People who film farms, trails and coastlines want to cover more ground than a hovering drone can on one charge, without having to learn to fly a model aircraft. Our client, a brand selling online, wants a ready-to-fly GPS flying wing camera drone: a tailless electric aeroplane that holds its course, comes home by itself and films ahead with nothing in the picture.

One person starts it and lands it on a meadow, often in wet grass, with no prepared strip. Buyers unpack it themselves, so it must come out of a parcel undamaged, go together correctly the first time without tools, and come apart again for the car. The motor must stay dead while hands are near it, whatever the electronics do. The battery is changed in the field.

It must work with the brand's 11.1 V charger, its 2.4 GHz handset and its phone app on 5 GHz Wi-Fi. Footage also goes onto a microSD card. Use is in dry weather at 0 to 40 °C.

The maker is an established model aircraft firm. It has machining, sheet metal, plastics, foam, printing, painting and electronics departments, and regular suppliers of castings, composites, textiles, motors, batteries and hardware.

| Target or limit | Value |
|---|---|
| Yearly volume | 10,000 |
| Span | at most 1.3 m |
| Flying mass | at most 1 kg |
| Flight time | 40 minutes (0.66 h) |
| Mean draw in flight | 45 W |
| Video | 1080p |
| Control range, open field | 400 m |
| Controllable up to | 22 m/s |
| Pull-out load | 4 g |
| Landing shock | 10 g |
| Carton's longest side | at most 700 mm |
| Field assembly | no tools |
| Battery transport | UN 38.3 |

The designer's answer:

**What the meadow and the parcel ask for**

With no strip, the aircraft has to leave a hand at throwing speed. At the full 1 kg it weighs 9.8 N. A wing and body area of about 0.26 m² and a lift coefficient of 0.9 give a stall at √(2 × 9.8 / (1.225 × 0.26 × 0.9)) = 8.3 m/s, which a person can throw. A span of 1,150 mm gives that area with a root chord of about 260 mm, so I don't use the whole 1.3 m.

One wing in one piece won't go into a 700 mm carton. Splitting on the centre line gives two halves of 575 mm, but the seam would run through camera, battery and motor. I make a centre body about 288 mm wide and plug a wing into each side. The spar, at 599 mm, then needs the most length in the carton.

A propeller in front would stand in the picture and meet the ground first, so it pushes from the tail. Its axis is 46 mm above the belly and its radius is 89 mm, so an upright blade would reach 43 mm below the ground line. Legs tall enough to clear that would add mass and catch in grass. I land on the belly and let the blades fold: the speed controller brakes the motor, and the air lays both blades back.

**A shell light enough to throw**

The airframe is closed-cell moulding foam of 150 g/L, which moulds crisp seats for sleeves, plugs and servos. Solid, I estimate the aircraft at about 1.6 kg, well over the limit. The body and wings are therefore 3 mm skins on 3 mm ribs, 38 mm apart in the wings and 38 to 41 mm apart where the hand grips the body. Solid bead foam at 30 g/L would survive crashes better, but its coarse beads don't reproduce fine seats. A hard thumb can dent the skin; the client must still judge a sample, and a refusal would call for a tougher film over it.

Hollow foam has to open somewhere. The body parts into an upper and a lower moulding, and each wing has a glued cover underneath. Servo leads, camera lead and pitot hose lie in notches and channels at these joints and go in before closing.

**Carrying the wings**

In a 4 g pull-out at 1 kg the lift is 39 N. I take 20 N a side, acting 200 mm outside the seam: 4 N m. The spar is a carbon tube, 8 mm outside and 6 inside, with a section modulus of 34 mm³, so it sees 116 MPa, far below the 500 MPa and more that pultruded carbon bears. An aluminium tube of that size would carry it too, but weighs about 36 g against 20 g and stays bent after a bad landing.

The tube ends 300 mm from the centre. From there an upright 10 × 0.8 mm carbon strip, overlapping it, carries the swept outer wing. About 6.5 N acts 135 mm beyond the tube's end, measured along the strip: 0.88 N m on 13.3 mm³, or 66 MPa.

A 4 mm carbon pin, 91 mm ahead of the spar, stops each wing from twisting. An M4 thumb screw pulls a tongue in the wing onto a holder in the body. The servo plug is fixed in the wing root and enters its socket over the last 9 mm, after spar and pin have lined it up. The buyer has no servo lead to forget.

**Two moving surfaces**

Each elevon is 264 mm long and about 43 mm deep. At 22 m/s the dynamic pressure is 296 Pa, which puts about 3.4 N on it. At a third of its depth that makes roughly 50 N mm, and I design for 55. The servo arm is 13 mm and the horn 17 mm, so the servo needs 55 × 13 / 17 = 42 N mm at neutral. At 25 degrees either way it needs about 39, because the arm's lever shortens more than the horn's. A metal-geared micro servo gives 60 steadily and 180 stalled.

Each servo lies on its side in the wing with a 2 mm stainless rod underneath. That leaves the top clean but puts arm and horn near the grass. A fin on the servo's cover guards the arm, and a foam runner beside the horn reaches about 7 mm lower than the horn. Each clevis pin has 0.05 mm of play in its hole; two of them at 17 mm leave about 0.3 degrees of slop.

**Propeller and battery**

A 178 mm propeller of 127 mm pitch at 12,000 rpm has a pitch speed of 25 m/s. It gives about 5 N static thrust for a thrust coefficient of 0.1, and takes about 0.07 N m. The 28 mm outrunner is rated at 0.07 N m with 0.1 peak. At 1,400 rpm per volt that is 10 A and 15 A, which sets the 15 A bridge and connectors.

Each blade pulls outward with about 150 N at that speed. Its 2 mm steel pin is in double shear at 150 / 6.3 = 24 MPa. Blades and hub are glass-filled nylon. The hub drives on two flats of the M5 shaft, so the nut only clamps.

Forty minutes at 45 W is 30 Wh, or 2.7 Ah at 11.1 V: three pouch cells of 62 g. They sit far forward, because a tailless aircraft needs its balance ahead of the neutral point; I estimate 260 mm against 277 mm behind the nose. A PC-ABS case with a fused protection board drops between eight ribs on the tray and is strapped down. A 13 mm foam bulkhead stands between it and the camera.

**Knowing its speed, staying cool, staying dead**

GPS alone measures speed over ground. In an 8 m/s tailwind a stalling aircraft still shows 16 m/s, so a pitot tube feeds an airspeed sensor on the flight board. Air enters round the lens through 119 mm² and leaves through the open motor mount and through two belly outlets of about 570 mm² together. The bay stays near static pressure and serves as the sensor's reference.

The GPS receiver and two upright aerials sit under a thin ABS canopy whose mica paint lets the signal through. Four pairs of magnets hold the canopy, and a finger notch behind it opens it. The arming switch cuts the supply of the bridge's controller. It sits in the underside 260 mm ahead of the propeller. But it has to be on before the throw, and from then on only the electronics keep the motor still near the hand. Before release, the bridge's drive must also stay cut, independently of the electronics, while the body lies on the grass or is held, and until the tail has passed the hand, which costs some height. The controller stays awake meanwhile, so that it needn't start up in the air; throws must show that the height is enough.

**How the pieces are made**

At 10,000 a year moulds pay for the foam and for the small plastic pieces. The canopy is drawn from sheet; its bars, its grip and the belly skid are die-cut. The motor cross is stamped from aluminium and the spinner nut turned. Motor, servos, camera, video board, GPS, cells and carbon sections are bought.

**Closing it up, and getting back in**

Tray, sleeves, holders and motor mount are glued into the lower body, then pitot tube, switch and leads; the upper body closes over them. Motor and boards go in afterwards with screws, so they can be replaced. The camera is screwed to a surround that is glued into the nose, with the bulkhead close behind it, so it's hard to replace. Each servo is glued into its cover before the wing closes; to replace one, its lid comes off, the glue is cut from below and the lead is spliced.

**Check against the brief**

- Volume: moulds, dies and bar work suit 10,000; the line's rate is to be tested.
- Span: met, about 1,150 mm over the winglets of the 1,300 allowed.
- Mass: met on estimate. The budget is 770 g; my piece-by-piece sum comes nearer 880 g, against a limit of 1,000.
- Flight time and mean draw: both missed on estimate, and still to be tested. 30 Wh / 45 W gives 40 minutes only at 770 g and with the pack emptied. At 880 g the propulsion needs about (880/770)^1.5 = 1.2 times the power, which leaves some 33 minutes. Before release the airframe must lose at least 110 g through lighter foam or thinner skins, which will dent sooner and flex more, so parcel drops, flutter and pull-out are to be tested on the lightened shell; a reserve needs larger cells, whose extra mass must be saved too.
- Video: met by the 1080p camera, tilted 20 degrees down.
- Range: to be tested. Free-space loss over 400 m is 92 dB, so a 20 dBm transmitter arrives at −72 dBm.
- Control at 22 m/s: servo torque met over the whole travel; flutter to be tested.
- Pull-out at 4 g: spar and strip met; the glued foam joints are to be tested.
- Landing at 10 g: 98 N on the 130 × 42 mm skid is 0.02 MPa; to be tested on rough ground.
- Carton: met; the 599 mm spar needs the most length and leaves 101 mm of the 700 for padding and walls.
- No tools: met, with thumb screws, strap and magnets. Getting it right the first time is to be tried with buyers.
- UN 38.3: to be tested on the finished pack.
- Charger, handset and app: voltage and bands match; the client must still name the charger's plug and current and both radio protocols.
- microSD: met by the video board's slot.
- Holding course and coming home: GPS, compass, barometer and airspeed sensor are planned in; the flight board must also get a gyroscope and accelerometer, which the model doesn't name, and the flight software is to be proven in the air.
- Wet grass: not shown. Nose gap, belly outlets and switch let water in, so the boards need a coating and the switch a seal, which the model lacks.
- 0 to 40 °C: the pack's capacity in the cold and the bay's temperature in the heat are to be measured; the larger cells must cover the cold loss too.

The weak spots are the dentable skin, servos and a camera that are hard to replace, a motor that only the electronics hold still at the throw, and a flight time short of 40 minutes and without reserve. The model still has the heavier shell and the smaller cells, and still lacks the independent cut of the bridge's drive.

design.py (build123d, millimetres) builds the pieces and their assembly, and ends with product, the parts list, where each made piece names the folder of its shop programs. Part 1 of 3:

FILE: design.py
"""GPS flying wing with a nose camera: moulded foam airframe, plug-in wings, two elevons and a folding pusher propeller.

The nose is at y = 0 and the aircraft's left wing at +x. The large mouldings are drawn in the aircraft's own frame.
"""

import functools
import math
from itertools import accumulate

from build123d import *


# ---- Skin
DATUM = 34  # height of the root chord over the floor
ROOT_X, ROOT_Y, TOE = 144, 145, 0.06  # the wing seam at the leading edge, and how far it runs inward a mm
TOE_END = 500  # the ribs are parallel from here outward
EDGE = 3  # trailing edge
TAIL_Y = 412
BODY_ROWS = [  # x; y and z of nose, crest, keel and tail; the tail's thickness
    (0, 0, 8, 215, 67, 232, -38, TAIL_Y, 12, 44),
    (20, 6, 8, 217, 66, 232, -37, TAIL_Y, 12, 42),
    (40, 26, 7, 224, 63, 232, -32, 411, 9, 30),
    (60, 59, 5, 234, 57, 232, -25, 408, 5, 15),
    (81, 92, 2, 243, 43, 232, -18, 403, 2, 6),
    (102, 113, 0, 242, 27, 233, -15, 400, 1, EDGE),
    (123, 130, 0, 237, 19, 234, -14, 401, 0, EDGE),
    (ROOT_X, ROOT_Y, 0, 236, 17, 236, -13, 406, 0, EDGE),
]
WING_ROWS = [  # x, z, cant; y of nose and crest; thickness above and below; y and rise of the tail
    (ROOT_X, 0, 0, ROOT_Y, 236, 17, 13, 406, 0),
    (163, 0, 0, 159, 246, 17, 13, 423, 2),
    (188, 1, 0, 177, 260, 16, 12, 466, 6),
    (215, 2, 0, 195, 274, 16, 12, 467, 5),
    (260, 4, 0, 225, 299, 15, 11, 463, 0),
    (390, 10, 0, 309, 365, 12, 9, 493, 2),
    (520, 16, 0, 392, 430, 10, 6, 523, 4),
    (547, 19, 25, 407, 443, 9, 5, 532, 4),
    (560, 34, 66, 420, 454, 8, 5, 544, 4),
    (566, 59, 80, 440, 470, 6, 5, 559, 3),
    (571, 97, 80, 472, 497, 4, 4, 576, 3),
]
WING_RIBS = 49
TIP_ROUND = [(458, 116), (472, 127), (496, 133)]  # the winglet's upper front corner, seen from the side
DRAFT, FOAM_DRAFT, RIB_DRAFT = 1, 2, 0.5
GLUE = 0.1
SKIN = 3

# ---- Body; a rib or pad is x, y, length, width and turn
SPLIT = 37  # joint of the upper and lower mouldings
BELLY = [(28, 30), (44, 50), (60, 78), (78, 102), (100, 122), (125, 141), (160, 164), (160, 358), (110, 366), (81, 388), (58, 400), (40, 404), (30, 425)]  # lower moulding
BODY_HOLLOW = [(26, 33), (41, 52), (57, 80), (76, 104), (98, 124), (123, 143), (140, 154), (128, 358), (109, 363), (80, 385), (57, 397), (25, 401), (25, 387)]
FRAME_Y, FRAME_IN, FRAME_OUT = (128, 166, 207, 286), 30, 140  # closest where the hand grips for the launch
FRAMES = [*(((FRAME_IN + FRAME_OUT) / 2, y, FRAME_OUT - FRAME_IN, SKIN, 0) for y in FRAME_Y), (108, 207, 8, 11, 0), (131, 298, 10, 15, 0), (123, 314, 26, 16, 0)]  # both mouldings
BULKHEAD = (0, 45.5, 42, 13, 0)  # crushes between camera and battery when it noses in
UPPER_PADS = [(54, 92, 52, SKIN, 0)]  # ribs under the front magnets
LOWER_PADS = [(118, 252, 40, 36, 0), (19, 187, 274, SKIN, 90)]  # under the wing locks, and the keels that the tray is glued on
BEARERS, BEARER_L = (72, *FRAME_Y, 246, 322), 62  # ribs under the tray
OUTLET_X, OUTLET_Y, OUTLET_SIZE = 10, 346, (10, 30)  # cooling air leaves here; five times the inlet, so that the bay stays at static pressure
CANOPY = [(0, 42), (14, 45), (28, 55), (42, 75), (53, 103), (61, 136), (64, 172), (63, 207), (58, 255), (50, 295), (37, 330), (20, 352), (0, 358)]
BUBBLE_Y, BUBBLE_Z, BUBBLE_LONG, BUBBLE_R = 197, 54, 149, 66
CANOPY_WALL, CANOPY_GAP, SKIRT_FLARE, SKIRT_DRAFT, SKIRT_R = 0.45, 0.4, 0.6, 3, 1.2
DECK, FLOOR = 73, 22  # floors of the canopy's recess and of the bay
NOTCH_SIZE, NOTCH_Y, NOTCH_DEPTH, NOTCH_WALL, GRIP_L = (24, 34), 362, 13, 4, 16  # a fingertip goes in behind the canopy and under its grip
BAY = [(22, 52), (26, 70), (26, 112), (44, 118), (44, 146), (30, 152), (30, 300), (26, 326)]  # widest where the fingers take the battery
MAGNET_D, MAGNET_H, MAGNET_X = 6, 3, 39
BAR_Y, BAR_W, BAR_T, BAR_FOOT = {"Front": 92, "Rear": 295}, 8, 1.5, (32, 18)  # the canopy's cross bars
MAGNETS = [(side * MAGNET_X, y) for y in BAR_Y.values() for side in (1, -1)]
GPS_AT, GPS_SIDE = (46, 180), 22
SKID_Y, SKID_L, SKID_W, SKID_T = 216, 130, 42, 0.5
PITOT_X, PITOT_Y, PITOT_Z, PITOT_D, PITOT_L, PITOT_COLLAR = -116, 105, 38, 6.5, 48, (28, 42)  # its mouth stands ahead of the flow round the leading edge
PITOT_PAD = (PITOT_X, 143, 13, 16, 0)  # the collar stops on a shoulder in it
HOSE_WAY, HOSE_D, WAY_BEND = [(PITOT_X, 150), (PITOT_X, 186), (-84, 228), (-20, 228)], 3.6, 20
CAMERA_WAY = [(-35, 84), (-35, 172)]  # its lead through the frames
ANTENNAS = {"control": (42, 255, 31), "video": (-46, 180, 20)}  # x, y and length; upright in the deck, under the canopy
ANTENNA_D, ANTENNA_SEAT = 2.9, 9
SWITCH_X, SWITCH_Y, SWITCH_Z, SWITCH_WELL = 100, 179, 27, (20, 14)  # the arming switch, sunk in the underside far ahead of the propeller
SWITCH_SIZE, SWITCH_LEVER, SWITCH_TRAVEL, SWITCH_PINS = (12.7, 6.9, 8), (4, 3, 4), 4, 4.7
SWITCH_PAD = (SWITCH_X, SWITCH_Y, 28, 26, 0)

# ---- Camera
EYE_Y, EYE_Z, EYE_TILT, EYE_D, EYE_HOLE = 12, 34, 20, 17, 21
SURROUND_W, SURROUND_UP, SURROUND_DOWN, SURROUND_WALL = 43, 12.5, 23, 1.5
CAMERA_SCREWS, CAMERA_EAR = [(15, 0), (-15, 0)], -1
NOSE_SLOT, NOSE_FLOOR = 37, 25

# ---- Spar and wing root
SPAR_Y, SPAR_D, SPAR_BORE, SPAR_L = 298, 8, 6, 599
SLEEVE_D, SLEEVE_X, SLEEVE_L, BODY_SLEEVE_L, SLIDE = 9, 136, 164, 268, 0.2
PIN_Y, PIN_D, PIN_X, PIN_L = 207, 4, 110, 68
BUSH_D, BUSH_X, BUSH_L = 6, 107, 32
LOCK_X, LOCK_Y, LOCK_SEAT, LOCK_HOLE = 115, 252, 22, 4.5  # the thumb screw's knurl stands clear of the skin
THUMB_D, THUMB_L, THUMB_HEAD, THUMB_H, THUMB_KNURL, THUMB_COLLAR = 4, 20, 16, 9.5, 3.5, 8  # DIN 464
HOLDER_L, HOLDER_W, HOLDER_T, HOLDER_BOSS = 28, 30, 2, 9.4
TONGUE_L, TONGUE_W, TONGUE_T, TONGUE_BOSS, TONGUE_LEAD, ANCHOR_L, ANCHOR_W = 38, 14, 3.5, 5, 0.8, 7, 26
INSERT_D, INSERT_L = 5, 4
LEAD_Y, LEAD_SIZE = 314, (10, 5)  # notches in the ribs for the servo's lead
SOCKET_X, SOCKET_SIZE, SOCKET_FUNNEL = 113, (20, 10.4, 5), 0.8
PLUG_X, PLUG_SIZE, PLUG_PITCH = 124, (22, 7.8, 2.6), 2.54  # three pins; fixed in the wing's root, it mates as the wing goes home
FLANGE_X, FLANGE_SIZE = 141, (2, 11, 5)  # the plug's anchor in the foam

# ---- Inside the wing
JOINT_X, JOINT_RISE = 230, 3  # the joint with the cover is level as far as this, then follows the dihedral
WING_COVER = [(120, 137), (160, 166), (257, 234), (532, 409), (532, 482), (508, 475), (252, 407), (190, 412), (160, 388), (120, 364)]
WING_HOLLOW = [(147, 160), (160, 170), (211, 205), (211, 210), (257, 241), (529, 416), (529, 478), (508, 472), (252, 404), (191, 409), (161, 385), (135, 366)]
RIB_X, RIB_PITCH, RIB_COUNT = 180, 38, 9
WING_FRAMES = [*((RIB_X + k * RIB_PITCH, 320, 400, SKIN, 90) for k in range(RIB_COUNT)),
               (142, SPAR_Y, 14, 15, 0), (298, SPAR_Y - 6, 16, 27, 0), (175, PIN_Y, 10, 9, 0), (146, LOCK_Y, 20, 31, 0), (141, LEAD_Y - 1, 16, 19, 0)]
SERVO_PADS = {1: (23, -67, 14, 14), -1: (29, -72, 52, 58)}  # over and round the servo, from the hinge line
STRIP_AT, STRIP_L, STRIP_H, STRIP_T, STRIP_SWEEP, STRIP_RISE = (214, 236.5, 32.5), 320, 10, 0.8, 31, 2.3  # the outer spar, which three ribs and a block tie to the tube

# ---- Elevons; the linkage is given along, behind and above the hinge line
HINGE_AT, HINGE_SWEEP, HINGE_RISE, ELEVON_L = (250, 413, 42.6), 15, 2.6, 264
END_GAP, HINGE_GAP, BEVEL, THROW = 1.5, 0.4, 28, 25
POSE = {1: -3, -1: 11}  # left and right elevon, degrees up
HINGES, HINGE_D, HINGE_L, HINGE_HOLE, HINGE_DEPTH, HINGE_DIP = (26, 98, 170, 242), 2.4, 12, 2.5, 12.5, 10  # barbed pin hinges, let into drilled holes
RUNNER_X, RUNNER_Z, RUNNER_TOP, RUNNER_FOOT = 60, (38.5, 18), (-38, 58, 8), (-17, 13, 5)  # lands ahead of the horn; middle, length and width
STIFFENER_AT, STIFFENER_SIZE, STIFFENER_RISE = (152, 15, -7.6), (200, 1, 4), 0.6
LINK_X, SERVO_Y, SERVO_Z = 42, -72, -5.6
ARM_HOLES, ARM_T, ARM_MID = (13, 16), 1.5, 14.25
HORN_R, HORN_T, HORN_FOOT, HORN_SLOPE = 17, 1.6, (20, -7.1), 4.5
FOOT_W, FOOT_L, FOOT_T, FIN_L, FIN_H, FIN_Y = 7.4, 20, 1.5, 11, 3, -3.5  # the horn's foot and the fin that is let into the elevon
ROD_D, ROD_PITCH, ROD_THREAD, ROD_CHAMFER, ROD_END, ROD_HOLE = 2, 0.4, 12, 0.3, 11, 1.6  # half a turn of a clevis trims the elevon by 0.7 degrees
CLEVIS_L, CLEVIS_W, CLEVIS_H, CLEVIS_SLOT, CLEVIS_THROAT, CLEVIS_PIN = 18, 4.6, 4, 1.7, 8, 1.55
NUT_FLATS, NUT_H = 4, 1.6  # ISO 4032 M2, which locks a clevis once it is set
ROD_L = round(math.dist((SERVO_Y, SERVO_Z - ARM_HOLES[0]), (0, -HORN_R)), 1)
SERVO_L, SERVO_W, SERVO_EARS, SERVO_EAR_T, SERVO_HOLES = 22.8, 12.2, 32.3, 2.5, 27.8
SERVO_UP, SERVO_DOWN, SERVO_AXIS, SERVO_COLLAR, SPLINE_D, SPLINE_H = 6.8, 15.9, 6.1, 4, 4.8, 3
LID_L, LID_W, LID_T, LID_X, LID_R, LID_SLOT = 46, 52, 1.2, -13, 4, (26, 4)  # servo cover
LID_SCREWS, DOWEL_L, DOWEL_HEAD, DOWEL_T = [(-18.5, 22), (-18.5, -22)], 7, 8, 1.2  # the dowels that its screws go into
GUARD_X, GUARD_T, GUARD_H, GUARD_R = -5.5, 1.4, 13, 27  # its fin

# ---- Motor and propeller
THRUST_Z = 46
MOUNT_W, MOUNT_L, MOUNT_WALL, MOUNT_FLANGE, MOUNT_BOSS = 32, 22, 1.6, 3.5, 9
CROSS_R, CROSS_W, CROSS_T, CROSS_FILLET = 17, 10, 2, 1.5
CROSS_HOLES = [(CROSS_R, 0), (0, CROSS_R), (-CROSS_R, 0), (0, -CROSS_R)]
MOTOR_D, MOTOR_H, MOTOR_BASE, MOTOR_FOOT, STATOR_D, STATOR_H = 28, 20, 25.6, 3.5, 22, 8
MOTOR_HOLES = [(9.5, 0), (-9.5, 0), (0, 8), (0, -8)]  # M3 on the 16 x 19 motor pattern
VENTS, VENT_D, SHAFT_HOLE, SCREW_HOLE = [(x, y) for x in (9, -9) for y in (-9, 9)], 8.6, 6, 3.4
BEARING_D, BEARING_BORE, BEARING_H, BEARING_AT = 8, 4, 3, (1, 14)
STUD_D, STUD_PITCH, STUD_L, STUD_FLATS, FLATS_H, LEAD_IN, WASHER_T = 5, 0.8, 17, 4.2, 4, 0.4, 0.5
HUB_L, HUB_W, HUB_H, HUB_FLOOR, FORK = 37, 10, 10, 2.5, 4.7
FOLD_R, FOLD_Z, EYE_R = 13, 6, 3.45  # the blades' folding hinge
FOLD_PIN, PIN_HOLE, EYE_PLAY = 2, 2.2, 0.2
GATE_FLAT = 0.4  # on the blade's eye; it keeps the gate's stub clear of the hub
CLIP_GROOVE, CLIP_D, CLIP_T, CLIP_AT = 1.5, 4, 0.4, HUB_W + 0.2  # DIN 6799 E-clip
PROP_D, PROP_PITCH, PROP_ANGLE = 178, 127, 23  # 7 x 5 inches
BLADE_ROWS = [(21, 7.5, 3.2), (30, 11.5, 3), (40, 15, 2.6), (50, 16, 2.2), (60, 15.5, 1.9), (70, 14.5, 1.6), (80, 12.5, 1.3), (PROP_D / 2, 8, 1)]  # radius, chord, thickness
SPINNER_D, SPINNER_L, SPINNER_NOSE, SPINNER_DRILL, SPINNER_TAP, TOMMY_Z, TOMMY_D = 13, 24, 3, 12, 9, 16.5, 2.5

# ---- Tray, battery and boards
TRAY_W, TRAY_FRONT, TRAY_REAR = 48, 52.3, 324
TRAY_T, TRAY_RIM, TRAY_DRAFT, CRADLE_PLAY = 1.2, 4, 0.6, 0.2
GUIDE_H, GUIDE_FOOT, GUIDE_LEAD, GUIDE_X, GUIDE_Y = 14, 4, 3, 13, 42  # ribs that funnel the battery onto its seat
TRAY_WINDOWS = [(100, 26, 44), (147, 26, 26), (190, 14, 16), (226, 20, 26), (266, 22, 26), (304, 24, 24)]  # y, width, length; between the bearers
SADDLE_X, SADDLE_L = 19, 14  # the spar's sleeve lies in these and holds the tray down
STRAP_Y, STRAP_W, STRAP_T = 102, 20, 1.5
BATTERY_Y, BATTERY_L, BATTERY_W, BATTERY_H, BATTERY_WALL = 112, 112, 39, 29, 1
BATTERY_R, NOTCH_W, NOTCH_H, LIP_T, LIP_H = 3, 8, 5, 1, 1.4
LEAD_D, LEAD_PITCH, RELIEF_LIP, RELIEF_T = 2.4, 3, 1.5, 1.2  # the leads' strain relief
TAB_X, TAB_L, BACKING_X = 11, 1, 11  # the cells' tabs, and the ribs behind the protection board
CELL_SIZE, CELL_Y, PROTECTOR_SIZE = (34, 100, 8.7), -3.6, (32, 4, 21)
PILOT, BOSS_D, TAPPING_HOLE = 1.8, 5, 2.5  # for 2.2 mm thread-forming screws
DAMPER_D, DAMPER_NECK, DAMPER_LIP, EYELET_D, EYELET_BORE = 6, 4, 1.7, 3, 2.4
VIDEO_Y, VIDEO_Z, VIDEO_SIDE, VIDEO_T, VIDEO_HOLES = 192, 29, 30, 1.2, [(12, -12), (-12, 12)]
VIDEO_PORT, CARD_AT, CARD_SIZE = (0, 11.5), (8.5, 1), (1, 11, 15)  # microSD
FLIGHT_Y, FLIGHT_Z, FLIGHT_SIDE, SWAY = 238, 32, 50, 3
FLIGHT_HOLES = [(x, y) for x in (15.25, -15.25) for y in (15.25, -15.25)]  # the 30.5 mm flight controller pattern
ESC_Y, ESC_Z, ESC_W, ESC_L = 294, 45, 42, 54
ESC_HOLES = [(x, y) for x in (17, -17) for y in (23, -23)]
BOARD_T, BOARD_HOLE, BOARD_R = 1.6, 2.7, 3
DAMPER_H = BOARD_T + 2 * DAMPER_LIP
PH_PITCH, PH_W, PH_H, PH_Y, PH_FLOOR, PH_PROUD = 2, 4.5, 6, -0.55, 1.4, 2  # JST PH
PLUG_GRIP, WIRE_D = 0.04, 1.1
FLIGHT_PORTS = {"esc": (5, 0, 21.5, 0), "left": (3, 21, 7.5, 90), "right": (3, -21, 7.5, -90), "gps": (6, 21, -5, 90), "video": (4, -6, -21, 0)}  # pins, x, y, turn
ESC_PORTS = {"link": (5, -7, -23, 0), "arming": (2, 17, -13, 90)}
XT30_AT, XT30_H, XT30_PITCH = (7, -22.5), 10.7, 5  # Amass XT30UPB
MR30_AT, MR30_H, MR30_PITCH = (0, 23), 8, 3.5  # Amass MR30PB
AMASS_SIZES, AMASS_GRIP, AMASS_HOLE = {2: (10.2, 5.2, XT30_H), 3: (11.4, 5.2, MR30_H)}, 6, 1.8
AIRSPEED_AT, RADIO_AT = (-16.5, -5), (19, -22)
AIRSPEED_PORT, HOSE_BEND = (-0.7, -3.1, 5.1), 12  # the foot of the XGZP6897D's upright high-pressure port, and the hose's arch down onto it

ON = (Align.CENTER, Align.CENTER, Align.MIN)
UNDER = (Align.CENTER, Align.CENTER, Align.MAX)
UP, DOWN, AFT, AHEAD = (0, 0, 1), (0, 0, -1), (0, 1, 0), (0, -1, 0)
ALONG_X = Rot(0, 90, 0)
SIDES = {"Left": 1, "Right": -1}


# ---- Frames

def level(z):
    return Plane.XY.offset(z)


def hinge_frame(side):
    """X along the hinge line toward +x, Y aft, Z up, from the elevon's inner end. side: 1 left, -1 right."""
    x, y, z = HINGE_AT
    return Pos(side * x, y, z) * Rot(0, 0, side * HINGE_SWEEP) * Rot(0, -side * HINGE_RISE, 0)


def servo_frame(side):
    """The servo lies on its side with its output outboard and its lead forward."""
    return hinge_frame(side) * Plane((side * (LINK_X - ARM_MID), SERVO_Y, SERVO_Z), (0, -1, 0), (side, 0, 0)).location


def lid_frame(side):
    """The servo cover's inner face, under the arm, with X outboard."""
    return hinge_frame(side) * Pos(side * LINK_X, SERVO_Y, SERVO_Z - SERVO_W / 2) * Rot(0, 0, 90 - 90 * side)


def strip_frame(side):
    x, y, z = STRIP_AT
    return Pos(side * x, y, z) * Rot(0, 0, 90 - side * (90 - STRIP_SWEEP)) * Rot(0, -STRIP_RISE, 0)


def stiffener_frame(side):
    """Under the middle of the elevon's carbon strip, from the hinge line."""
    x, y, z = STIFFENER_AT
    return Pos(side * x, y, z) * Rot(0, -side * STIFFENER_RISE, 0)


def root_frame(side, x, y):
    """X outboard, on the joint of the mouldings."""
    return Pos(side * x, y, SPLIT) * Rot(0, 0, 90 - 90 * side)


EYE = Pos(0, EYE_Y, EYE_Z) * Rot(90 + EYE_TILT, 0, 0)
MOUNT = Pos(0, TAIL_Y + 0.5, THRUST_Z) * Rot(-90, 0, 0)
MOTOR = MOUNT * Pos(0, 0, CROSS_T)
STATOR = MOTOR * Rot(0, 0, 45)
ROTOR = MOTOR * Rot(0, 0, -PROP_ANGLE)
HUB = ROTOR * Pos(0, 0, MOTOR_H)
BATTERY = Pos(0, BATTERY_Y, FLOOR + TRAY_T)
VIDEO, FLIGHT, ESC = Pos(0, VIDEO_Y, VIDEO_Z), Pos(0, FLIGHT_Y, FLIGHT_Z), Pos(0, ESC_Y, ESC_Z)
GPS = Pos(*GPS_AT, DECK)
SWITCH = Pos(SWITCH_X, SWITCH_Y, SWITCH_Z + SWITCH_SIZE[2]) * Rot(180, 0, 0)
PROTECTOR = BATTERY * Pos(0, CELL_Y + (CELL_SIZE[1] + PROTECTOR_SIZE[1]) / 2 + TAB_L, BATTERY_WALL)
XT30, MR30 = ESC * Pos(*XT30_AT, BOARD_T), ESC * Pos(*MR30_AT, BOARD_T)
BLADES = [HUB * Rot(0, 0, turn) * Pos(FOLD_R, 0, FOLD_Z) for turn in (0, 180)]


def port(board, pins, x, y, turn):
    return board * Pos(x, y, BOARD_T) * Rot(0, 0, turn)


PORTS = {name: port(board, *row) for board, rows in ((FLIGHT, FLIGHT_PORTS), (ESC, ESC_PORTS)) for name, row in rows.items()} | {"wifi": VIDEO * Pos(*VIDEO_PORT, VIDEO_T)}


def linkage(up):
    """For an elevon angle: the servo arm's angle aft of plumb, and (y, z) of the rod's two pins."""
    horn = (HORN_R * math.sin(math.radians(up)), -HORN_R * math.cos(math.radians(up)))
    r, far = ARM_HOLES[0], math.dist((SERVO_Y, SERVO_Z), horn)
    arm = math.atan2(horn[0] - SERVO_Y, SERVO_Z - horn[1]) - math.acos((r * r + far * far - ROD_L ** 2) / (2 * r * far))
    return math.degrees(arm), (SERVO_Y + r * math.sin(arm), SERVO_Z - r * math.cos(arm)), horn


def elevon_frame(side):
    return hinge_frame(side) * Rot(POSE[side], 0, 0)


def hinge_frames(side):
    """The knuckle of each pin hinge: its half in the wing, and its half in the elevon. Y runs aft along their shanks."""
    return [(hinge_frame(side) * Pos(side * x, 0, 0), elevon_frame(side) * Pos(side * x, 0, 0) * Rot(-HINGE_DIP, 0, 0)) for x in HINGES]


def arm_frame(side):
    return servo_frame(side) * Rot(0, 0, side * (90 + linkage(POSE[side])[0]))


def rod_frame(side):
    """From the pin in the servo arm: X along the rod, Y outboard."""
    _, (y0, z0), (y1, z1) = linkage(POSE[side])
    along = Vector(0, y1 - y0, z1 - z0)
    return hinge_frame(side) * Plane((side * LINK_X, y0, z0), along, along.cross(Vector(side, 0, 0))).location


def clevis_frames(side):
    """At the servo arm and at the horn: X toward the rod, Y outboard."""
    return [rod_frame(side), rod_frame(side) * Pos(ROD_L, 0, 0) * Rot(0, 180, 0)]


# ---- Skins

def between(rows, keys, key):
    """The row at key, on curves that pass through the given rows and never overshoot them."""
    rates = [[(v - u) / (q - p) for u, v in zip(a, b)] for a, b, p, q in zip(rows, rows[1:], keys, keys[1:])]
    slopes = [rates[0], *([2 * p * q / (p + q) if p * q > 0 else 0 for p, q in zip(a, b)] for a, b in zip(rates, rates[1:])), rates[-1]]
    k = max(0, min(sum(key >= v for v in keys) - 1, len(rows) - 2))
    h = keys[k + 1] - keys[k]
    t = (key - keys[k]) / h
    return [(1 + 2 * t) * (1 - t) ** 2 * a + t * (1 - t) ** 2 * h * p + t * t * (3 - 2 * t) * b + t * t * (t - 1) * h * q
            for a, b, p, q in zip(rows[k], rows[k + 1], slopes[k], slopes[k + 1])]


def fall(s):
    return s * s * (1.4 - 0.4 * s)


def flank(nose, crest, tail):
    """One side of an aerofoil: a quarter ellipse to its crest, then a cubic to its tail."""
    front = [(crest[0] + (nose[0] - crest[0]) * math.cos(a), nose[1] + (crest[1] - nose[1]) * math.sin(a)) for a in map(math.radians, range(15, 91, 15))]
    rear = [(crest[0] + (tail[0] - crest[0]) * s, crest[1] + (tail[1] - crest[1]) * fall(s)) for s in (0.24, 0.45, 0.64, 0.82, 1)]
    return front + rear


def aerofoil(place, nose, crest, keel, tail, edge):
    outline = (*flank(nose, crest, (tail[0], tail[1] + edge / 2))[::-1], nose, *flank(nose, keel, (tail[0], tail[1] - edge / 2)))
    points = [place(*p) for p in outline]
    return Face(Wire([Edge.make_spline(points, parameters=list(range(len(points)))), Edge.make_line(points[-1], points[0])]))


def rib(x, z, toe, cant):
    """Places a rib's (y, height) in the aircraft."""
    a = math.radians(cant)
    return lambda y, h: Vector(x - toe * (y - ROOT_Y) - h * math.sin(a), y, DATUM + z + h * math.cos(a))


def body_ribs(wall=0):
    rows = [(-r[0], *r[1:]) for r in BODY_ROWS[:0:-1]] + BODY_ROWS
    return [(rib(x * (1 - wall / ROOT_X), 0, TOE * x / ROOT_X, 0), (ny + wall, nz), (cy, cz - wall), (ky, kz + wall), (ty, tz), max(edge - 2 * wall, 1))
            for x, ny, nz, cy, cz, ky, kz, ty, tz, edge in rows]


def wing_ribs():
    run = [0, *accumulate(math.dist(a[:2], b[:2]) for a, b in zip(WING_ROWS, WING_ROWS[1:]))]
    rows = [between(WING_ROWS, run, run[-1] * k / (WING_RIBS - 1)) for k in range(WING_RIBS)]
    return [(rib(x, z, TOE * max(0, TOE_END - x) / (TOE_END - ROOT_X), cant), (nose, 0), (crest, top), (crest, -bottom), (tail, rise), EDGE)
            for x, z, cant, nose, crest, top, bottom, tail, rise in rows]


def blade_ribs():
    ribs = []
    for radius, chord, thick in BLADE_ROWS:
        a = math.atan(PROP_PITCH / (2 * math.pi * radius))
        place = lambda c, h, x=radius - FOLD_R, a=a: Vector(x, -c * math.cos(a) - h * math.sin(a), c * math.sin(a) - h * math.cos(a))
        ribs.append((place, (-0.45 * chord, 0), (-0.1 * chord, 0.65 * thick), (-0.15 * chord, -0.35 * thick), (0.55 * chord, 0), 0.6))
    return ribs


def cored(rib, upper, lower, ahead):
    """The inside of a rib's skin, which ends where the section is little more than two skins thick."""
    place, nose, crest, keel, tail, edge = rib
    run = min(0.98, (1 - max(0, upper + lower + 1.5 - edge) / (crest[1] - keel[1] - edge)) ** 0.6)
    y = crest[0] + (tail[0] - crest[0]) * run
    top, bottom = (z + (tail[1] + way * edge / 2 - z) * fall((y - start) / (tail[0] - start)) for (start, z), way in ((crest, 1), (keel, -1)))
    top, bottom = top - upper, bottom + lower
    return place, (nose[0] + ahead, nose[1]), (crest[0], crest[1] - upper), (keel[0], keel[1] + lower), (y, (top + bottom) / 2), top - bottom


def lofted(ribs):
    with BuildPart() as skin:
        loft([aerofoil(*r) for r in ribs])
    return skin.part


@functools.cache
def body_skin(wall=0):
    return lofted(body_ribs(wall))


@functools.cache
def wing_skin():
    return lofted(wing_ribs())


@functools.cache
def body_core(wall=SKIN):
    ribs = body_ribs()
    slope = lambda k, part, axis: (ribs[min(k + 1, len(ribs) - 1)][part][axis] - ribs[max(k - 1, 0)][part][axis]) / (2 * BODY_ROWS[1][0])
    return lofted([cored(r, *(wall * math.hypot(1, slope(k, *which)) for which in ((2, 1), (3, 1), (1, 0)))) for k, r in enumerate(ribs)])


@functools.cache
def wing_core(wall=SKIN):
    return lofted([cored(r, wall, wall, 1.5 * wall) for r in wing_ribs() if r[0](*r[1]).X < 542])


@functools.cache
def dome(wall=0):
    """The body's skin with the cockpit bubble on it."""
    with BuildPart() as part:
        with BuildSketch(Plane((0, BUBBLE_Y, BUBBLE_Z), (0, 1, 0), (1, 0, 0))):
            Ellipse(BUBBLE_LONG - wall, BUBBLE_R - wall)
            split(bisect_by=Plane.XZ)
        revolve(axis=Axis((0, 0, BUBBLE_Z), (0, 1, 0)))
        split(bisect_by=level(DECK - 8))
        add(body_skin(wall))
    return part.part


# ---- Plain forms that the mouldings share

def symmetric(half):
    return [*half, *((-x, y) for x, y in half[::-1] if x)]


def prism(plane, outline, depth, taper=0, corner=0):
    with BuildPart() as part:
        with BuildSketch(plane) as plan:
            Polygon(*outline, align=None)
            if corner:
                fillet(plan.vertices(), corner)
        extrude(amount=depth, dir=plane.z_dir, taper=taper)
    return part.part


def pocket(at, length, width, depth, taper=FOAM_DRAFT, corner=1):
    """A rounded box from its floor at `at`, opening up (depth > 0) or down."""
    with BuildPart() as part:
        with BuildSketch(Plane(at if depth > 0 else at * Rot(180, 0, 0))):
            RectangleRounded(length, width, corner) if corner else Rectangle(length, width)
        extrude(amount=abs(depth), taper=-taper)
    return part.part


def bore(x, y, diameter, length):
    """A round seat along x, on the joint of the mouldings."""
    return Solid.make_cylinder(diameter / 2, length, Plane((x, y, SPLIT), (0, 0, 1), (1, 0, 0)))


def channel(way, diameter):
    points = [Vector(x, y, SPLIT) for x, y in way]
    with BuildPart() as part:
        with BuildLine() as path:
            FilletPolyline(*points, radius=WAY_BEND) if points[2:] else Line(*points)
        with BuildSketch(Plane(points[0], (0, 0, 1), points[1] - points[0])):
            Circle(diameter / 2)
        sweep(path=path.wire())
    return part.part


def canopy_plan(z, grow=0):
    half, middle = max(x for x, _ in CANOPY), (CANOPY[0][1] + CANOPY[-1][1]) / 2
    ring = symmetric(CANOPY[::-1])
    points = [Vector(x * (1 + grow / half), y + grow * (y - middle) / (middle - CANOPY[0][1]), z) for x, y in ring]
    return Face(Wire([Edge.make_spline(points, periodic=True)]))


def surround_window(grow=0):
    with BuildPart() as part:
        with BuildSketch(Plane(EYE).offset(-30)):
            with Locations((0, (SURROUND_UP - SURROUND_DOWN) / 2)):
                RectangleRounded(SURROUND_W + 2 * grow, SURROUND_UP + SURROUND_DOWN + 2 * grow, 1.5 + grow)
        extrude(amount=50)
    return part.part


@functools.cache
def surround_recess():
    return surround_window(0.3) - body_skin(SURROUND_WALL + GLUE)


def skirt(inset=0, low=DECK):
    """The canopy's plan, with the draft of its skirt."""
    grow = lambda z: SKIRT_FLARE - inset - (z - DECK) * math.tan(math.radians(SKIRT_DRAFT))
    return Solid.make_loft([canopy_plan(z, grow(z)).outer_wire() for z in (low, DECK + 52)])


def finger_notch(wall=0):
    return pocket(Pos(0, NOTCH_Y, DECK - NOTCH_DEPTH - wall), *(size + 2 * wall for size in NOTCH_SIZE), 40, corner=8 + wall)


def canopy_recess(wall=0):
    grow = SKIRT_FLARE + CANOPY_GAP + wall
    with BuildPart() as recess:
        loft([canopy_plan(DECK - wall, grow), canopy_plan(DECK + 35, grow + 0.6)])
    return recess.part


def joint_z(x):
    return SPLIT + max(0, abs(x) - JOINT_X) * math.tan(math.radians(JOINT_RISE))


def plan_prism(outline, start, way, depth, taper, corner=0):
    """A plan drawn up (way = 1) or down (-1) from the height `start`."""
    return prism(level(start) if way > 0 else level(start).reverse(), [(x, way * y) for x, y in outline], depth, taper, corner)


def hollow(core, outline, ribs, way):
    """The room between the skins, less the ribs of the upper (way = 1) or lower (-1) moulding."""
    with BuildPart() as room:
        add(core)
        add(plan_prism(outline, SPLIT + 8 - way * 16, way, 75, RIB_DRAFT, 2), mode=Mode.INTERSECT)
        add([pocket(Pos(x, y, joint_z(x) - way * 4) * Rot(0, 0, turn), length, width, way * 70, RIB_DRAFT, 0) for x, y, length, width, turn in ribs], mode=Mode.SUBTRACT)
    return room.part


def both_sides(ribs):
    return [(side * x, *rest) for x, *rest in ribs for side in (1, -1)]


def lead_way(x, length):
    return Pos(x, LEAD_Y, SPLIT) * Box(length, *LEAD_SIZE, align=(Align.MIN, Align.CENTER, Align.CENTER), mode=Mode.PRIVATE)


def joint_pockets(way):
    """Seats in the body's joint face, in the upper (way = 1) or lower (-1) moulding."""
    front = MOUNT.position.Y - MOUNT_L
    seats = [
        bore(-SPAR_L / 2, SPAR_Y, SLEEVE_D + GLUE, SPAR_L), channel(HOSE_WAY, HOSE_D + 1.4), channel(CAMERA_WAY, 6),
        pocket(Pos(0, front + 10, THRUST_Z + way * (MOUNT_W / 2 + GLUE)), MOUNT_W + 2 * GLUE, 34, -way * 30, DRAFT),
        pocket(Pos(0, front + MOUNT_WALL / 2, THRUST_Z + way * (MOUNT_W / 2 + MOUNT_FLANGE + GLUE)), MOUNT_W + 2 * (MOUNT_FLANGE + GLUE), MOUNT_WALL + 2 * GLUE, -way * 32, DRAFT, 0.5),
        bore(-SOCKET_X - 1, LEAD_Y, 4.2, 2 * SOCKET_X + 2),
        Solid.make_cylinder(PITOT_D / 2 + GLUE, PITOT_COLLAR[1] + GLUE, Plane((PITOT_X, PITOT_Y, PITOT_Z), (0, 0, -1), (0, 1, 0))),
        pocket(Pos(PITOT_X, PITOT_Y + PITOT_COLLAR[1] + 2 * GLUE - 16, PITOT_Z + way * 0.5), PITOT_D + 3 * GLUE, 32, -way * 20, corner=0),
        pocket(Pos(PITOT_X, PITOT_Y + PITOT_L - 3, PITOT_Z + way * (HOSE_D / 2 + 0.3)), HOSE_D + 0.4, 10, -way * 8, DRAFT, 0.5),
    ]
    for side in (1, -1):
        seats += [
            bore(BUSH_X if side > 0 else -BUSH_X - 50, PIN_Y, BUSH_D + GLUE, 50),
            pocket(Pos(side * (SOCKET_X + 20), LEAD_Y, SPLIT + way * (SOCKET_SIZE[2] / 2 + GLUE)), 40.2, SOCKET_SIZE[1] + 2 * GLUE, -way * 4, corner=0.3),
        ]
    return seats


def belly_rebate():
    return plan_prism(symmetric(BELLY), SPLIT, -1, 45, -FOAM_DRAFT, 8)


def upper_body_hollows():
    """What the upper moulding has on its underside."""
    pads = [Pos(x, y, DECK - MAGNET_H - SKIN) * Cylinder(MAGNET_D / 2 + SKIN, 2 * SKIN, align=ON, mode=Mode.PRIVATE) for x, y in MAGNETS]
    pads += [pocket(Pos(x, y, DECK - ANTENNA_SEAT), 10, 10, ANTENNA_SEAT, corner=4) for x, y, _ in ANTENNAS.values()]
    ribs = [*both_sides(FRAMES + UPPER_PADS), BULKHEAD, PITOT_PAD]
    slot = EYE * Pos(0, EYE_HOLE / 2 + 0.2, -4) * Rot(-90, 0, 0)
    return [
        belly_rebate(), hollow(body_core(), symmetric(BODY_HOLLOW), ribs, 1) - canopy_recess(SKIN) - finger_notch(NOTCH_WALL) - pads, *joint_pockets(1),
        plan_prism(symmetric(BAY), DECK + 1, -1, 45, -RIB_DRAFT, 4),
        pocket(slot, NOSE_SLOT, 40, -36),
        *(pocket(Pos(side * (LOCK_X + 12), LOCK_Y, SPLIT + TONGUE_BOSS + 0.6), 42, TONGUE_W + 1, -8) for side in (1, -1)),
    ]


def cover_rebate():
    tip = WING_ROWS[-1][0]
    under_joint = prism(Plane.XZ.offset(-600), [(0, 0), (tip, 0), (tip, joint_z(tip)), (JOINT_X, SPLIT), (0, SPLIT)], 600)
    return plan_prism(WING_COVER, joint_z(tip) + 1, -1, 45, -DRAFT, 6) & under_joint


def wing_hollows(way):
    """The room and the seats inside the left wing (way = 1) or its cover (-1)."""
    servo = hinge_frame(1) * Pos(LINK_X - ARM_MID, SERVO_Y, SERVO_Z + SERVO_W / 2 + GLUE)
    aft, tall = SERVO_L / 2 - SERVO_AXIS, SERVO_UP + SERVO_DOWN
    pads = [SERVO_PADS[way], (RUNNER_X, -26, SKIN, 40), *((x, -10, 9, 12) for x in HINGES if way > 0)]
    pads = [(*tuple((hinge_frame(1) * Pos(x, y, 0)).position)[:2], length, width, HINGE_SWEEP) for x, y, length, width in pads]
    plug_seat = lambda x, size: pocket(Pos(x + size[0] / 2, LEAD_Y, SPLIT + way * (size[2] / 2 + GLUE)), size[0] + 2 * GLUE, size[1] + 2 * GLUE, -way * 4, corner=0)
    lead_x = PLUG_X + PLUG_SIZE[0]
    seats = [
        hollow(wing_core(), WING_HOLLOW, WING_FRAMES + pads, way),
        bore(ROOT_X - 24, SPAR_Y, SLEEVE_D + GLUE, SLEEVE_X + SLEEVE_L - ROOT_X + 24), bore(PIN_X, PIN_Y, PIN_D + GLUE, PIN_L),
        plug_seat(PLUG_X, PLUG_SIZE), plug_seat(FLANGE_X, FLANGE_SIZE), lead_way(lead_x, RIB_X + 2 * RIB_PITCH + SKIN - lead_x),
        pocket(strip_frame(1) * Pos(STRIP_L / 2, 0, (STRIP_H + way * (STRIP_H + 2 * GLUE)) / 2), STRIP_L + 1, STRIP_T + 2 * GLUE, -way * STRIP_H, FOAM_DRAFT, 0),
        pocket(servo * Pos(SERVO_UP - tall / 2, aft, 0), tall + 2 * GLUE, SERVO_L + 2 * GLUE, -20, DRAFT, 0.5),
    ]
    if way > 0:
        return [
            *seats, pocket(Pos(LOCK_X + TONGUE_L / 2, LOCK_Y, SPLIT + TONGUE_T + GLUE), TONGUE_L, TONGUE_W + 2 * GLUE, -5),
            pocket(Pos(LOCK_X + TONGUE_L - ANCHOR_L / 2 + GLUE, LOCK_Y, SPLIT + TONGUE_T + GLUE), ANCHOR_L + 4 * GLUE, ANCHOR_W + 2 * GLUE, -5),
        ]
    return [
        *seats, pocket(Pos(JOINT_X + 30, SPAR_Y, SPLIT - 0.2), 2 * (SLEEVE_X + SLEEVE_L - JOINT_X - 30) + GLUE, SLEEVE_D + 2 * GLUE, 10, corner=0),
        pocket(servo * Pos(SERVO_EAR_T / 2, aft, 0), SERVO_EAR_T + 2 * GLUE, SERVO_EARS + 2 * GLUE, -20, DRAFT, 0.5),
        pocket(servo * Pos(SERVO_UP + 5, 1, 0), 13, 23, -20, DRAFT), pocket(servo * Pos(-SERVO_DOWN + 3, -12, 0), 9, 14, -20, DRAFT),
        pocket(lid_frame(1) * Pos(LID_X, 0, 0), LID_L + 0.4, LID_W + 0.4, -8, 3, LID_R + 0.2),
        *(pocket(lid_frame(1) * Pos(*spot, DOWEL_L), DOWEL_HEAD + 2 * GLUE, DOWEL_HEAD + 2 * GLUE, 6, corner=0) for spot in LID_SCREWS),
        *(lid_frame(1) * Pos(*spot, -1) * Cylinder(BOSS_D / 2 + 2 * GLUE, DOWEL_L + 2, align=ON, mode=Mode.PRIVATE) for spot in LID_SCREWS),
    ]


def elevon_gap():
    with BuildPart() as part:
        with BuildSketch(Plane(hinge_frame(1))):
            with Locations((ELEVON_L / 2, 40 - HINGE_GAP)):
                Rectangle(ELEVON_L + 2 * END_GAP, 80)
        extrude(amount=30, both=True)
    return part.part


def runner():
    """The fin under the left wing that meets the ground before the horn does."""
    with BuildPart() as fin:
        for z, (y, length, width) in zip(RUNNER_Z, (RUNNER_TOP, RUNNER_FOOT)):
            with BuildSketch(Plane(Pos(*HINGE_AT[:2], z) * Rot(0, 0, HINGE_SWEEP) * Pos(RUNNER_X, y, 0))):
                RectangleRounded(width, length, 2)
        loft()
    return fin.part


def wing_drillings():
    """Where each hinge's hole begins in the left wing, with Z along the drill."""
    return [hinge_frame(1) * Pos(x, 0, 0) * Rot(90, 0, 0) for x in HINGES]


def elevon_drillings():
    return [Pos(x, 0, 0) * Rot(-90 - HINGE_DIP, 0, 0) for x in HINGES]


def drilled(moulding, places):
    with BuildPart() as part:
        add(moulding)
        with Locations(*places):
            Cylinder(HINGE_HOLE / 2, HINGE_DEPTH, align=ON, mode=Mode.SUBTRACT)
    return part.part


def mirrored(left):
    with BuildPart() as part:
        add(mirror(left, Plane.YZ, mode=Mode.PRIVATE))
    return part.part


# ---- Foam mouldings

@functools.cache
def make_upper_body():
    hollows = [canopy_recess(), finger_notch(), surround_recess(), *upper_body_hollows()]
    with BuildPart() as body:
        add(body_skin())
        for room in hollows:
            add(room, mode=Mode.SUBTRACT)
        with Locations(*[(x, y, DECK) for x, y in MAGNETS]):
            Cylinder((MAGNET_D + GLUE) / 2, 2 * MAGNET_H, mode=Mode.SUBTRACT)
        with Locations(*[(x, y, DECK + 1) for x, y, _ in ANTENNAS.values()]):
            Cylinder((ANTENNA_D + GLUE) / 2, ANTENNA_SEAT + 2, align=UNDER, mode=Mode.SUBTRACT)
    return body.part


@functools.cache
def make_lower_body():
    ribs = [*both_sides(FRAMES + LOWER_PADS), *((0, y, BEARER_L, SKIN, 0) for y in BEARERS), BULKHEAD, PITOT_PAD, SWITCH_PAD]
    inside = split(hollow(body_core(), symmetric(BODY_HOLLOW), ribs, -1), level(SKID_T + SKIN))
    hollows = [
        inside, surround_recess(), *joint_pockets(-1), pocket(Pos(0, 28, NOSE_FLOOR), NOSE_SLOT, 16, 20),
        pocket(Pos(0, (TRAY_FRONT + TRAY_REAR) / 2 + 1, FLOOR), TRAY_W + 0.6, TRAY_REAR - TRAY_FRONT + 2.4, 20, DRAFT),
        pocket(Pos(0, STRAP_Y, FLOOR - STRAP_T - 0.5), TRAY_W, STRAP_W + 2, 5),
        pocket(Pos(0, FLIGHT_Y, FLIGHT_Z - 2 * SWAY), FLIGHT_SIDE + 2 * SWAY, FLIGHT_SIDE + 2 * SWAY, 20),  # the damped board sways freely
        pocket(Pos(SWITCH_X, SWITCH_Y, SWITCH_Z), *SWITCH_WELL, -14, 10, 4),
        pocket(Pos(SWITCH_X, SWITCH_Y, SWITCH_Z - 1), *(size + GLUE for size in SWITCH_SIZE[:2]), 14, RIB_DRAFT, 0),
        *(pocket(Pos(side * OUTLET_X, OUTLET_Y, FLOOR), *OUTLET_SIZE, -FLOOR, corner=4) for side in (1, -1)),
    ]
    with BuildPart() as body:
        add(body_skin())
        add(belly_rebate(), mode=Mode.INTERSECT)
        split(bisect_by=level(SKID_T))  # the flat that it lands on
        for room in hollows:
            add(room, mode=Mode.SUBTRACT)
        for side in (1, -1):
            add(pocket(Pos(side * LOCK_X, LOCK_Y, SPLIT - HOLDER_T - GLUE), HOLDER_L + 2 * GLUE, HOLDER_W + 2 * GLUE, 4, corner=3), mode=Mode.SUBTRACT)
            with Locations((side * LOCK_X, LOCK_Y, LOCK_SEAT)):
                Cone(THUMB_HEAD / 2 + 3, THUMB_HEAD / 2, 8, align=UNDER, mode=Mode.SUBTRACT)
                Cone(HOLDER_BOSS / 2 - 0.4, HOLDER_BOSS / 2 + 0.2, 2 * (SPLIT - LOCK_SEAT), mode=Mode.SUBTRACT)
    return body.part


@functools.cache
def wing_moulding():
    hollows = [elevon_gap(), cover_rebate(), *wing_hollows(1)]
    with BuildPart() as wing:
        add(wing_skin())
        with BuildSketch(Plane.YZ.offset(TOE_END)):
            with BuildLine():
                ThreePointArc(*TIP_ROUND)
                Polyline(TIP_ROUND[-1], (TIP_ROUND[0][0], TIP_ROUND[-1][1] + 20), TIP_ROUND[0])
            make_face()
        extrude(amount=100, both=True, mode=Mode.SUBTRACT)
        for room in hollows:
            add(room, mode=Mode.SUBTRACT)
    return wing.part


@functools.cache
def make_left_wing():
    return drilled(wing_moulding(), wing_drillings())


@functools.cache
def make_left_wing_cover():
    hollows, fin = wing_hollows(-1), runner()
    with BuildPart() as cover:
        add(wing_skin())
        add(cover_rebate(), mode=Mode.INTERSECT)
        add(fin)
        for room in hollows:
            add(room, mode=Mode.SUBTRACT)
    return cover.part


def horn_foot():
    return Pos(LINK_X, *HORN_FOOT) * Rot(HORN_SLOPE, 0, 0)


@functools.cache
def elevon_moulding():
    nose = [(HINGE_GAP, 0.5), (HINGE_GAP, -0.5)]
    back = HINGE_GAP + 20 * math.tan(math.radians(BEVEL))
    with BuildPart() as elevon:
        add(wing_skin().moved(hinge_frame(1).inverse()))
        with BuildSketch(Plane.YZ):
            Polygon((back, nose[0][1] + 20), *nose, (back, nose[1][1] - 20), (70, nose[1][1] - 20), (70, nose[0][1] + 20), align=None)
        extrude(amount=ELEVON_L, dir=(1, 0, 0), mode=Mode.INTERSECT)
        add(pocket(horn_foot(), FOOT_W + 2 * GLUE, FOOT_L + 2 * GLUE, -4, corner=0), mode=Mode.SUBTRACT)
        add(pocket(horn_foot() * Pos(0, FIN_Y, FIN_H + GLUE), HORN_T + GLUE, FIN_L + 4 * GLUE, -6, 5, 0.3), mode=Mode.SUBTRACT)
        length, thick, high = STIFFENER_SIZE
        add(pocket(stiffener_frame(1) * Pos(0, 0, high + GLUE), length + 1, thick + GLUE, -6, 3, 0), mode=Mode.SUBTRACT)
    return elevon.part


@functools.cache
def make_left_elevon():
    return drilled(elevon_moulding(), elevon_drillings())


def make_right_wing():
    return mirrored(make_left_wing())


def make_right_wing_cover():
    return mirrored(make_left_wing_cover())


def make_right_elevon():
    return mirrored(make_left_elevon())


# ---- Plastic pieces

def canopy_form(wall, low):
    """What the canopy's outside (wall = 0) or inside encloses, from the height `low` up."""
    shell = dome(wall)
    with BuildPart() as form:
        add(skirt(wall, low))
        add(shell, mode=Mode.INTERSECT)
        fillet(form.edges().filter_by_position(Axis.Z, low + 1, BUBBLE_Z + BUBBLE_R).sort_by(SortBy.LENGTH)[-1], SKIRT_R - wall)
    return form.part


def make_canopy():
    outside, inside = canopy_form(0, DECK), canopy_form(CANOPY_WALL, DECK - 1)
    with BuildPart() as canopy:
        add(outside)
        add(inside, mode=Mode.SUBTRACT)
    return canopy.part


def canopy_bar(y):
    """It spans the canopy's skirt and carries two magnets."""
    with BuildPart() as bar:
        with BuildSketch():
            Rectangle(4 * MAGNET_X, BAR_W)
            with GridLocations(2 * (BAR_FOOT[0] + 15), 1, 2, 1):
                RectangleRounded(30, BAR_FOOT[1], 3)
            add(canopy_plan(0, SKIRT_FLARE - CANOPY_WALL - 1.5 * GLUE).moved(Pos(0, -y, 0)), mode=Mode.INTERSECT)
            with GridLocations(2 * MAGNET_X, 1, 2, 1):
                Circle((MAGNET_D + GLUE) / 2, mode=Mode.SUBTRACT)
        extrude(amount=BAR_T, dir=UP)
    return bar.part


def make_front_canopy_bar():
    return canopy_bar(BAR_Y["Front"])


def make_rear_canopy_bar():
    return canopy_bar(BAR_Y["Rear"])


def make_canopy_grip():
    """It fills the canopy's tail, over the notch, and is what the finger lifts."""
    with BuildPart() as grip:
        with BuildSketch() as plan:
            Rectangle(4 * MAGNET_X, 2 * GRIP_L, align=(Align.CENTER, Align.MIN))
            add(canopy_plan(0, SKIRT_FLARE - CANOPY_WALL - 1.5 * GLUE).moved(Pos(0, GRIP_L - CANOPY[-1][1], 0)), mode=Mode.INTERSECT)
            fillet(plan.vertices().group_by(Axis.Y)[0], 1)
        extrude(amount=BAR_T, dir=UP)
    return grip.part


def make_camera_surround():
    """Built on the lens's axis."""
    home = EYE.inverse()
    with BuildPart() as bosses:
        with Locations(*[(x, y, CAMERA_EAR) for x, y in CAMERA_SCREWS]):
            Cone(3.3, 3.6, 16, align=ON)
    with BuildPart() as surround:
        add((surround_window() & body_skin()).moved(home))
        add(body_skin(SURROUND_WALL).moved(home) - bosses.part, mode=Mode.SUBTRACT)
        Cylinder(EYE_HOLE / 2, 40, mode=Mode.SUBTRACT)  # the gap round the lens lets the cooling air in
        with Locations(*[(x, y, CAMERA_EAR + 1.6) for x, y in CAMERA_SCREWS]):
            Cone(2.15, 2.4, 16, align=ON, mode=Mode.SUBTRACT)
            Cylinder(1.15, 6, mode=Mode.SUBTRACT)
    return surround.part


def make_skid():
    with BuildPart() as skid:
        with BuildSketch():
            SlotOverall(SKID_L, SKID_W, rotation=90)
        extrude(amount=SKID_T)
    return skid.part

def tray_bosses():
    """(x, y, height) of each screw boss."""
    boards = ((VIDEO_Y, VIDEO_Z, VIDEO_HOLES), (FLIGHT_Y, FLIGHT_Z - DAMPER_LIP, FLIGHT_HOLES), (ESC_Y, ESC_Z, ESC_HOLES))
    return [(x, at + y, z - FLOOR) for at, z, holes in boards for x, y in holes]


def guide_rib():
    """It stands at the edge of the battery's seat, with X outward."""
    profile = [(0, 0), (GUIDE_FOOT, 0), (GUIDE_FOOT - 0.15, GUIDE_H), (GUIDE_LEAD - 0.3, GUIDE_H), (0.15, GUIDE_H - 2 * GUIDE_LEAD)]
    return prism(Plane.XZ.offset(-2), profile, 4) & pocket(Pos(GUIDE_FOOT / 2, 0, 0), 2 * GUIDE_FOOT, TRAY_T + 0.3, GUIDE_H + 1, -TRAY_DRAFT, 0)


def make_tray():
    seat_x, seat_y = (size / 2 - BATTERY_H * math.tan(math.radians(DRAFT)) + CRADLE_PLAY for size in (BATTERY_W, BATTERY_L))
    guides = [Pos(0, BATTERY_Y, TRAY_T) * Rot(0, 0, turn) * Pos(out, side * along, 0) * guide_rib()
              for turn, out, along in ((0, seat_x, GUIDE_Y), (90, seat_y, GUIDE_X), (180, seat_x, GUIDE_Y), (270, seat_y, GUIDE_X)) for side in (1, -1)]
    saddles = [pocket(Pos(side * SADDLE_X, SPAR_Y, 0), TRAY_T + 0.4, SADDLE_L, SPLIT - FLOOR - 1.5, -TRAY_DRAFT, 0.3)
               - bore(-TRAY_W, SPAR_Y, SLEEVE_D + GLUE, 2 * TRAY_W).moved(Pos(0, 0, -FLOOR)) for side in (1, -1)]
    with BuildPart() as tray:
        with BuildSketch() as plan:
            with Locations((0, TRAY_FRONT)):
                RectangleRounded(TRAY_W, TRAY_REAR - TRAY_FRONT, 4, align=(Align.CENTER, Align.MIN))
        extrude(amount=TRAY_RIM, taper=TRAY_DRAFT)
        with BuildSketch(level(TRAY_T)):
            add(plan.sketch)
            offset(amount=-TRAY_T)
        extrude(amount=TRAY_RIM, taper=-TRAY_DRAFT, mode=Mode.SUBTRACT)
        fillet(tray.edges().filter_by_position(Axis.Z, TRAY_T - 0.01, TRAY_T + 0.01), TRAY_T / 2)
        add(guides + saddles)
        with BuildSketch():
            for y, width, length in TRAY_WINDOWS:
                with Locations((0, y)):
                    RectangleRounded(width, length, 4)
            with Locations((0, STRAP_Y)), GridLocations(BATTERY_W + STRAP_T + 0.2, 1, 2, 1):
                RectangleRounded(STRAP_T + 1, STRAP_W + 2, 0.8)
        extrude(amount=TRAY_T, mode=Mode.SUBTRACT)
        for x, y, high in tray_bosses():
            with Locations((x, y, 0)):
                Cone(BOSS_D / 2 + high * 0.04, BOSS_D / 2, high, align=ON)
                if high > 12:
                    Cone(1.9, 1.4, high - 9, align=ON, mode=Mode.SUBTRACT)
            with Locations((x, y, high)):
                Cone(PILOT / 2 - 0.05, PILOT / 2 + 0.04, min(high - 1, 7.5), align=UNDER, mode=Mode.SUBTRACT)
    return tray.part


def make_battery_case():
    with BuildPart() as case:
        with BuildSketch(level(BATTERY_H)):
            RectangleRounded(BATTERY_W, BATTERY_L, BATTERY_R)
        extrude(amount=-BATTERY_H, taper=DRAFT)
        with BuildSketch(level(BATTERY_H)):
            RectangleRounded(BATTERY_W - 2 * BATTERY_WALL, BATTERY_L - 2 * BATTERY_WALL, BATTERY_R - BATTERY_WALL)
        extrude(amount=BATTERY_WALL - BATTERY_H, taper=DRAFT, mode=Mode.SUBTRACT)
        fillet(case.edges().filter_by_position(Axis.Z, BATTERY_WALL - 0.01, BATTERY_WALL + 0.01), BATTERY_WALL / 2)
        fillet(case.edges().group_by(Axis.Z)[0], 1.5 * BATTERY_WALL)
        with Locations((0, BATTERY_L / 2, BATTERY_H)):
            Box(NOTCH_W, 2 * BATTERY_R, 2 * NOTCH_H, mode=Mode.SUBTRACT)  # notch for the leads' strain relief
        board_back = CELL_Y + CELL_SIZE[1] / 2 + TAB_L + PROTECTOR_SIZE[1] + GLUE
        deep = BATTERY_L / 2 - BATTERY_WALL + 0.2 - board_back
        for side in (1, -1):  # ribs behind the protection board
            add(pocket(Pos(side * BACKING_X, board_back + deep / 2, BATTERY_WALL), BATTERY_WALL + 0.3, deep, PROTECTOR_SIZE[2] - 3, -RIB_DRAFT, 0))
    return case.part


def make_battery_lid():
    inside = BATTERY_W - 2 * BATTERY_WALL - 0.2, BATTERY_L - 2 * BATTERY_WALL - 0.2
    with BuildPart() as lid:
        with BuildSketch():
            RectangleRounded(BATTERY_W, BATTERY_L, BATTERY_R)
        extrude(amount=BATTERY_WALL)
        with BuildSketch():  # the lip that locates it for welding
            RectangleRounded(*inside, BATTERY_R - BATTERY_WALL)
            offset(amount=-LIP_T, mode=Mode.SUBTRACT)
            with Locations((0, BATTERY_L / 2)):
                Rectangle(NOTCH_W + 2 * RELIEF_LIP + 1, NOTCH_W, mode=Mode.SUBTRACT)
        extrude(amount=-LIP_H)
    return lid.part


def make_motor_mount():
    """An open duct with a screw boss in each corner. The motor cross lies on it at z = 0."""
    corners = [(Rot(0, 0, 45) * Pos(x, y)).position for x, y in CROSS_HOLES]
    with BuildPart() as mount:
        with BuildSketch(level(-MOUNT_L)):
            RectangleRounded(MOUNT_W, MOUNT_W, 4)
        extrude(amount=MOUNT_L, taper=DRAFT)
        with BuildSketch(level(-MOUNT_L)):
            RectangleRounded(MOUNT_W + 2 * MOUNT_FLANGE, MOUNT_W + 2 * MOUNT_FLANGE, 4)
        extrude(amount=MOUNT_WALL)
        with BuildSketch(level(-MOUNT_L)):
            RectangleRounded(MOUNT_W - 2 * MOUNT_WALL, MOUNT_W - 2 * MOUNT_WALL, 4 - MOUNT_WALL)
        extrude(amount=MOUNT_L, taper=DRAFT, mode=Mode.SUBTRACT)
        with Locations(*corners):
            Cone(BOSS_D / 2 + 0.2, BOSS_D / 2 + 0.4, MOUNT_BOSS, align=UNDER)
            Cone(PILOT / 2 - 0.06, PILOT / 2 + 0.04, MOUNT_BOSS, align=UNDER, mode=Mode.SUBTRACT)
    return mount.part


def make_hub():
    wall_r = FOLD_R - EYE_R - 0.05  # a folded blade rests on this wall, an open one on the floor
    with BuildPart() as hub:
        with BuildSketch():
            RectangleRounded(HUB_L, HUB_W, 1.5)
        extrude(amount=HUB_H, taper=0.6)
        with BuildSketch(level(HUB_FLOOR)):
            with GridLocations(2 * wall_r + 12, 1, 2, 1):
                Rectangle(12, FORK)
            with GridLocations(12.4, 1, 2, 1):
                RectangleRounded(2.6, FORK, 0.8)
        extrude(amount=HUB_H, taper=-0.6, mode=Mode.SUBTRACT)
        with BuildSketch():
            Circle((STUD_D + 0.1) / 2)
            Rectangle(STUD_FLATS + 0.1, 2 * STUD_D, mode=Mode.INTERSECT)
        extrude(amount=FLATS_H, mode=Mode.SUBTRACT)
        with Locations((0, 0, FLATS_H - 1)):
            Cone(STUD_D / 2 + 0.05, STUD_D / 2 + 0.15, HUB_H, align=ON, mode=Mode.SUBTRACT)
        with BuildSketch(Plane.XZ):
            with Locations((FOLD_R, FOLD_Z), (-FOLD_R, FOLD_Z)):
                Circle(PIN_HOLE / 2)
        extrude(amount=HUB_W, both=True, mode=Mode.SUBTRACT)
    return hub.part


def make_blade():
    """X runs out from the folding pin, Z aft."""
    with BuildPart() as blade:
        with BuildSketch():
            Rectangle(30, FORK - 0.3)
        extrude(amount=5, both=True, taper=DRAFT)
        with BuildSketch(Plane.XZ):
            Circle(EYE_R - EYE_PLAY)
            with Locations((GATE_FLAT + EYE_PLAY - EYE_R, 0)):
                Rectangle(EYE_R, 2 * EYE_R, align=(Align.MAX, Align.CENTER), mode=Mode.SUBTRACT)
            flat = [(0, EYE_R - EYE_PLAY), (2, EYE_R), (6.2, EYE_R), (12, 1.2)]  # the two flats are its stops
            Polygon(*((x, -z) for x, z in flat), *flat[::-1], align=None)
        extrude(amount=FORK, both=True, mode=Mode.INTERSECT)
        add(lofted(blade_ribs()))
        Cylinder(PIN_HOLE / 2, 2 * FORK, rotation=(90, 0, 0), mode=Mode.SUBTRACT)
    return blade.part


def make_root_holder():
    with BuildPart() as holder:
        with BuildSketch():
            RectangleRounded(HOLDER_L, HOLDER_W, 3)
        extrude(amount=-HOLDER_T)
        with BuildSketch():
            Circle(HOLDER_BOSS / 2)
        extrude(amount=LOCK_SEAT - SPLIT, taper=DRAFT)
        with Locations((0, 0, (LOCK_SEAT - SPLIT) / 2)):
            Cone(LOCK_HOLE / 2 + 0.15, LOCK_HOLE / 2, SPLIT - LOCK_SEAT, mode=Mode.SUBTRACT)
    return holder.part


def make_wing_tongue():
    with BuildPart() as tongue:
        with BuildSketch():
            Circle(TONGUE_W / 2)
            Rectangle(TONGUE_L, TONGUE_W, align=(Align.MIN, Align.CENTER))
            with Locations((TONGUE_L - ANCHOR_L / 2, 0)):
                RectangleRounded(ANCHOR_L, ANCHOR_W, 2)
        extrude(amount=TONGUE_T)
        chamfer(tongue.edges().group_by(Axis.Z)[0], TONGUE_LEAD)  # leads it onto the holder
        with BuildSketch():
            Circle(INSERT_D)
        extrude(amount=TONGUE_BOSS, taper=DRAFT)
        Cylinder(INSERT_D / 2, 2 * TONGUE_BOSS, mode=Mode.SUBTRACT)  # for an M4 heat-set insert
    return tongue.part


def make_servo_cover():
    """The servo arm passes at x = 0; the outside is toward -z."""
    with BuildPart() as cover:
        with BuildSketch():
            with Locations((LID_X, 0)):
                RectangleRounded(LID_L, LID_W, LID_R)
            SlotOverall(*LID_SLOT, rotation=90, mode=Mode.SUBTRACT)
            with Locations(*LID_SCREWS):
                Circle(TAPPING_HOLE / 2, mode=Mode.SUBTRACT)
        extrude(amount=-LID_T)
        with BuildPart(mode=Mode.PRIVATE) as fin:  # keeps the arm off the ground in a belly landing
            with BuildSketch():
                with Locations((GUARD_X, 0)):
                    Rectangle(GUARD_T, LID_W)
            extrude(amount=-GUARD_H - 1, taper=DRAFT)
            with BuildSketch(Plane.YZ):
                with Locations((0, GUARD_R - GUARD_H)):
                    Circle(GUARD_R)
            extrude(amount=10, both=True, mode=Mode.INTERSECT)
        add(fin.part)
    return cover.part


def make_cover_dowel():
    """Its square head lies on the inside of the foam; the servo cover is screwed against its end at z = 0."""
    with BuildPart() as dowel:
        with BuildSketch(level(DOWEL_L)):
            Circle(BOSS_D / 2 + GLUE)
        extrude(amount=-DOWEL_L, taper=DRAFT)
        with BuildSketch(level(DOWEL_L)):
            RectangleRounded(DOWEL_HEAD, DOWEL_HEAD, 1)
        extrude(amount=DOWEL_T)
        with Locations((0, 0, DOWEL_L + DOWEL_T)):
            Hole(PILOT / 2)
    return dowel.part
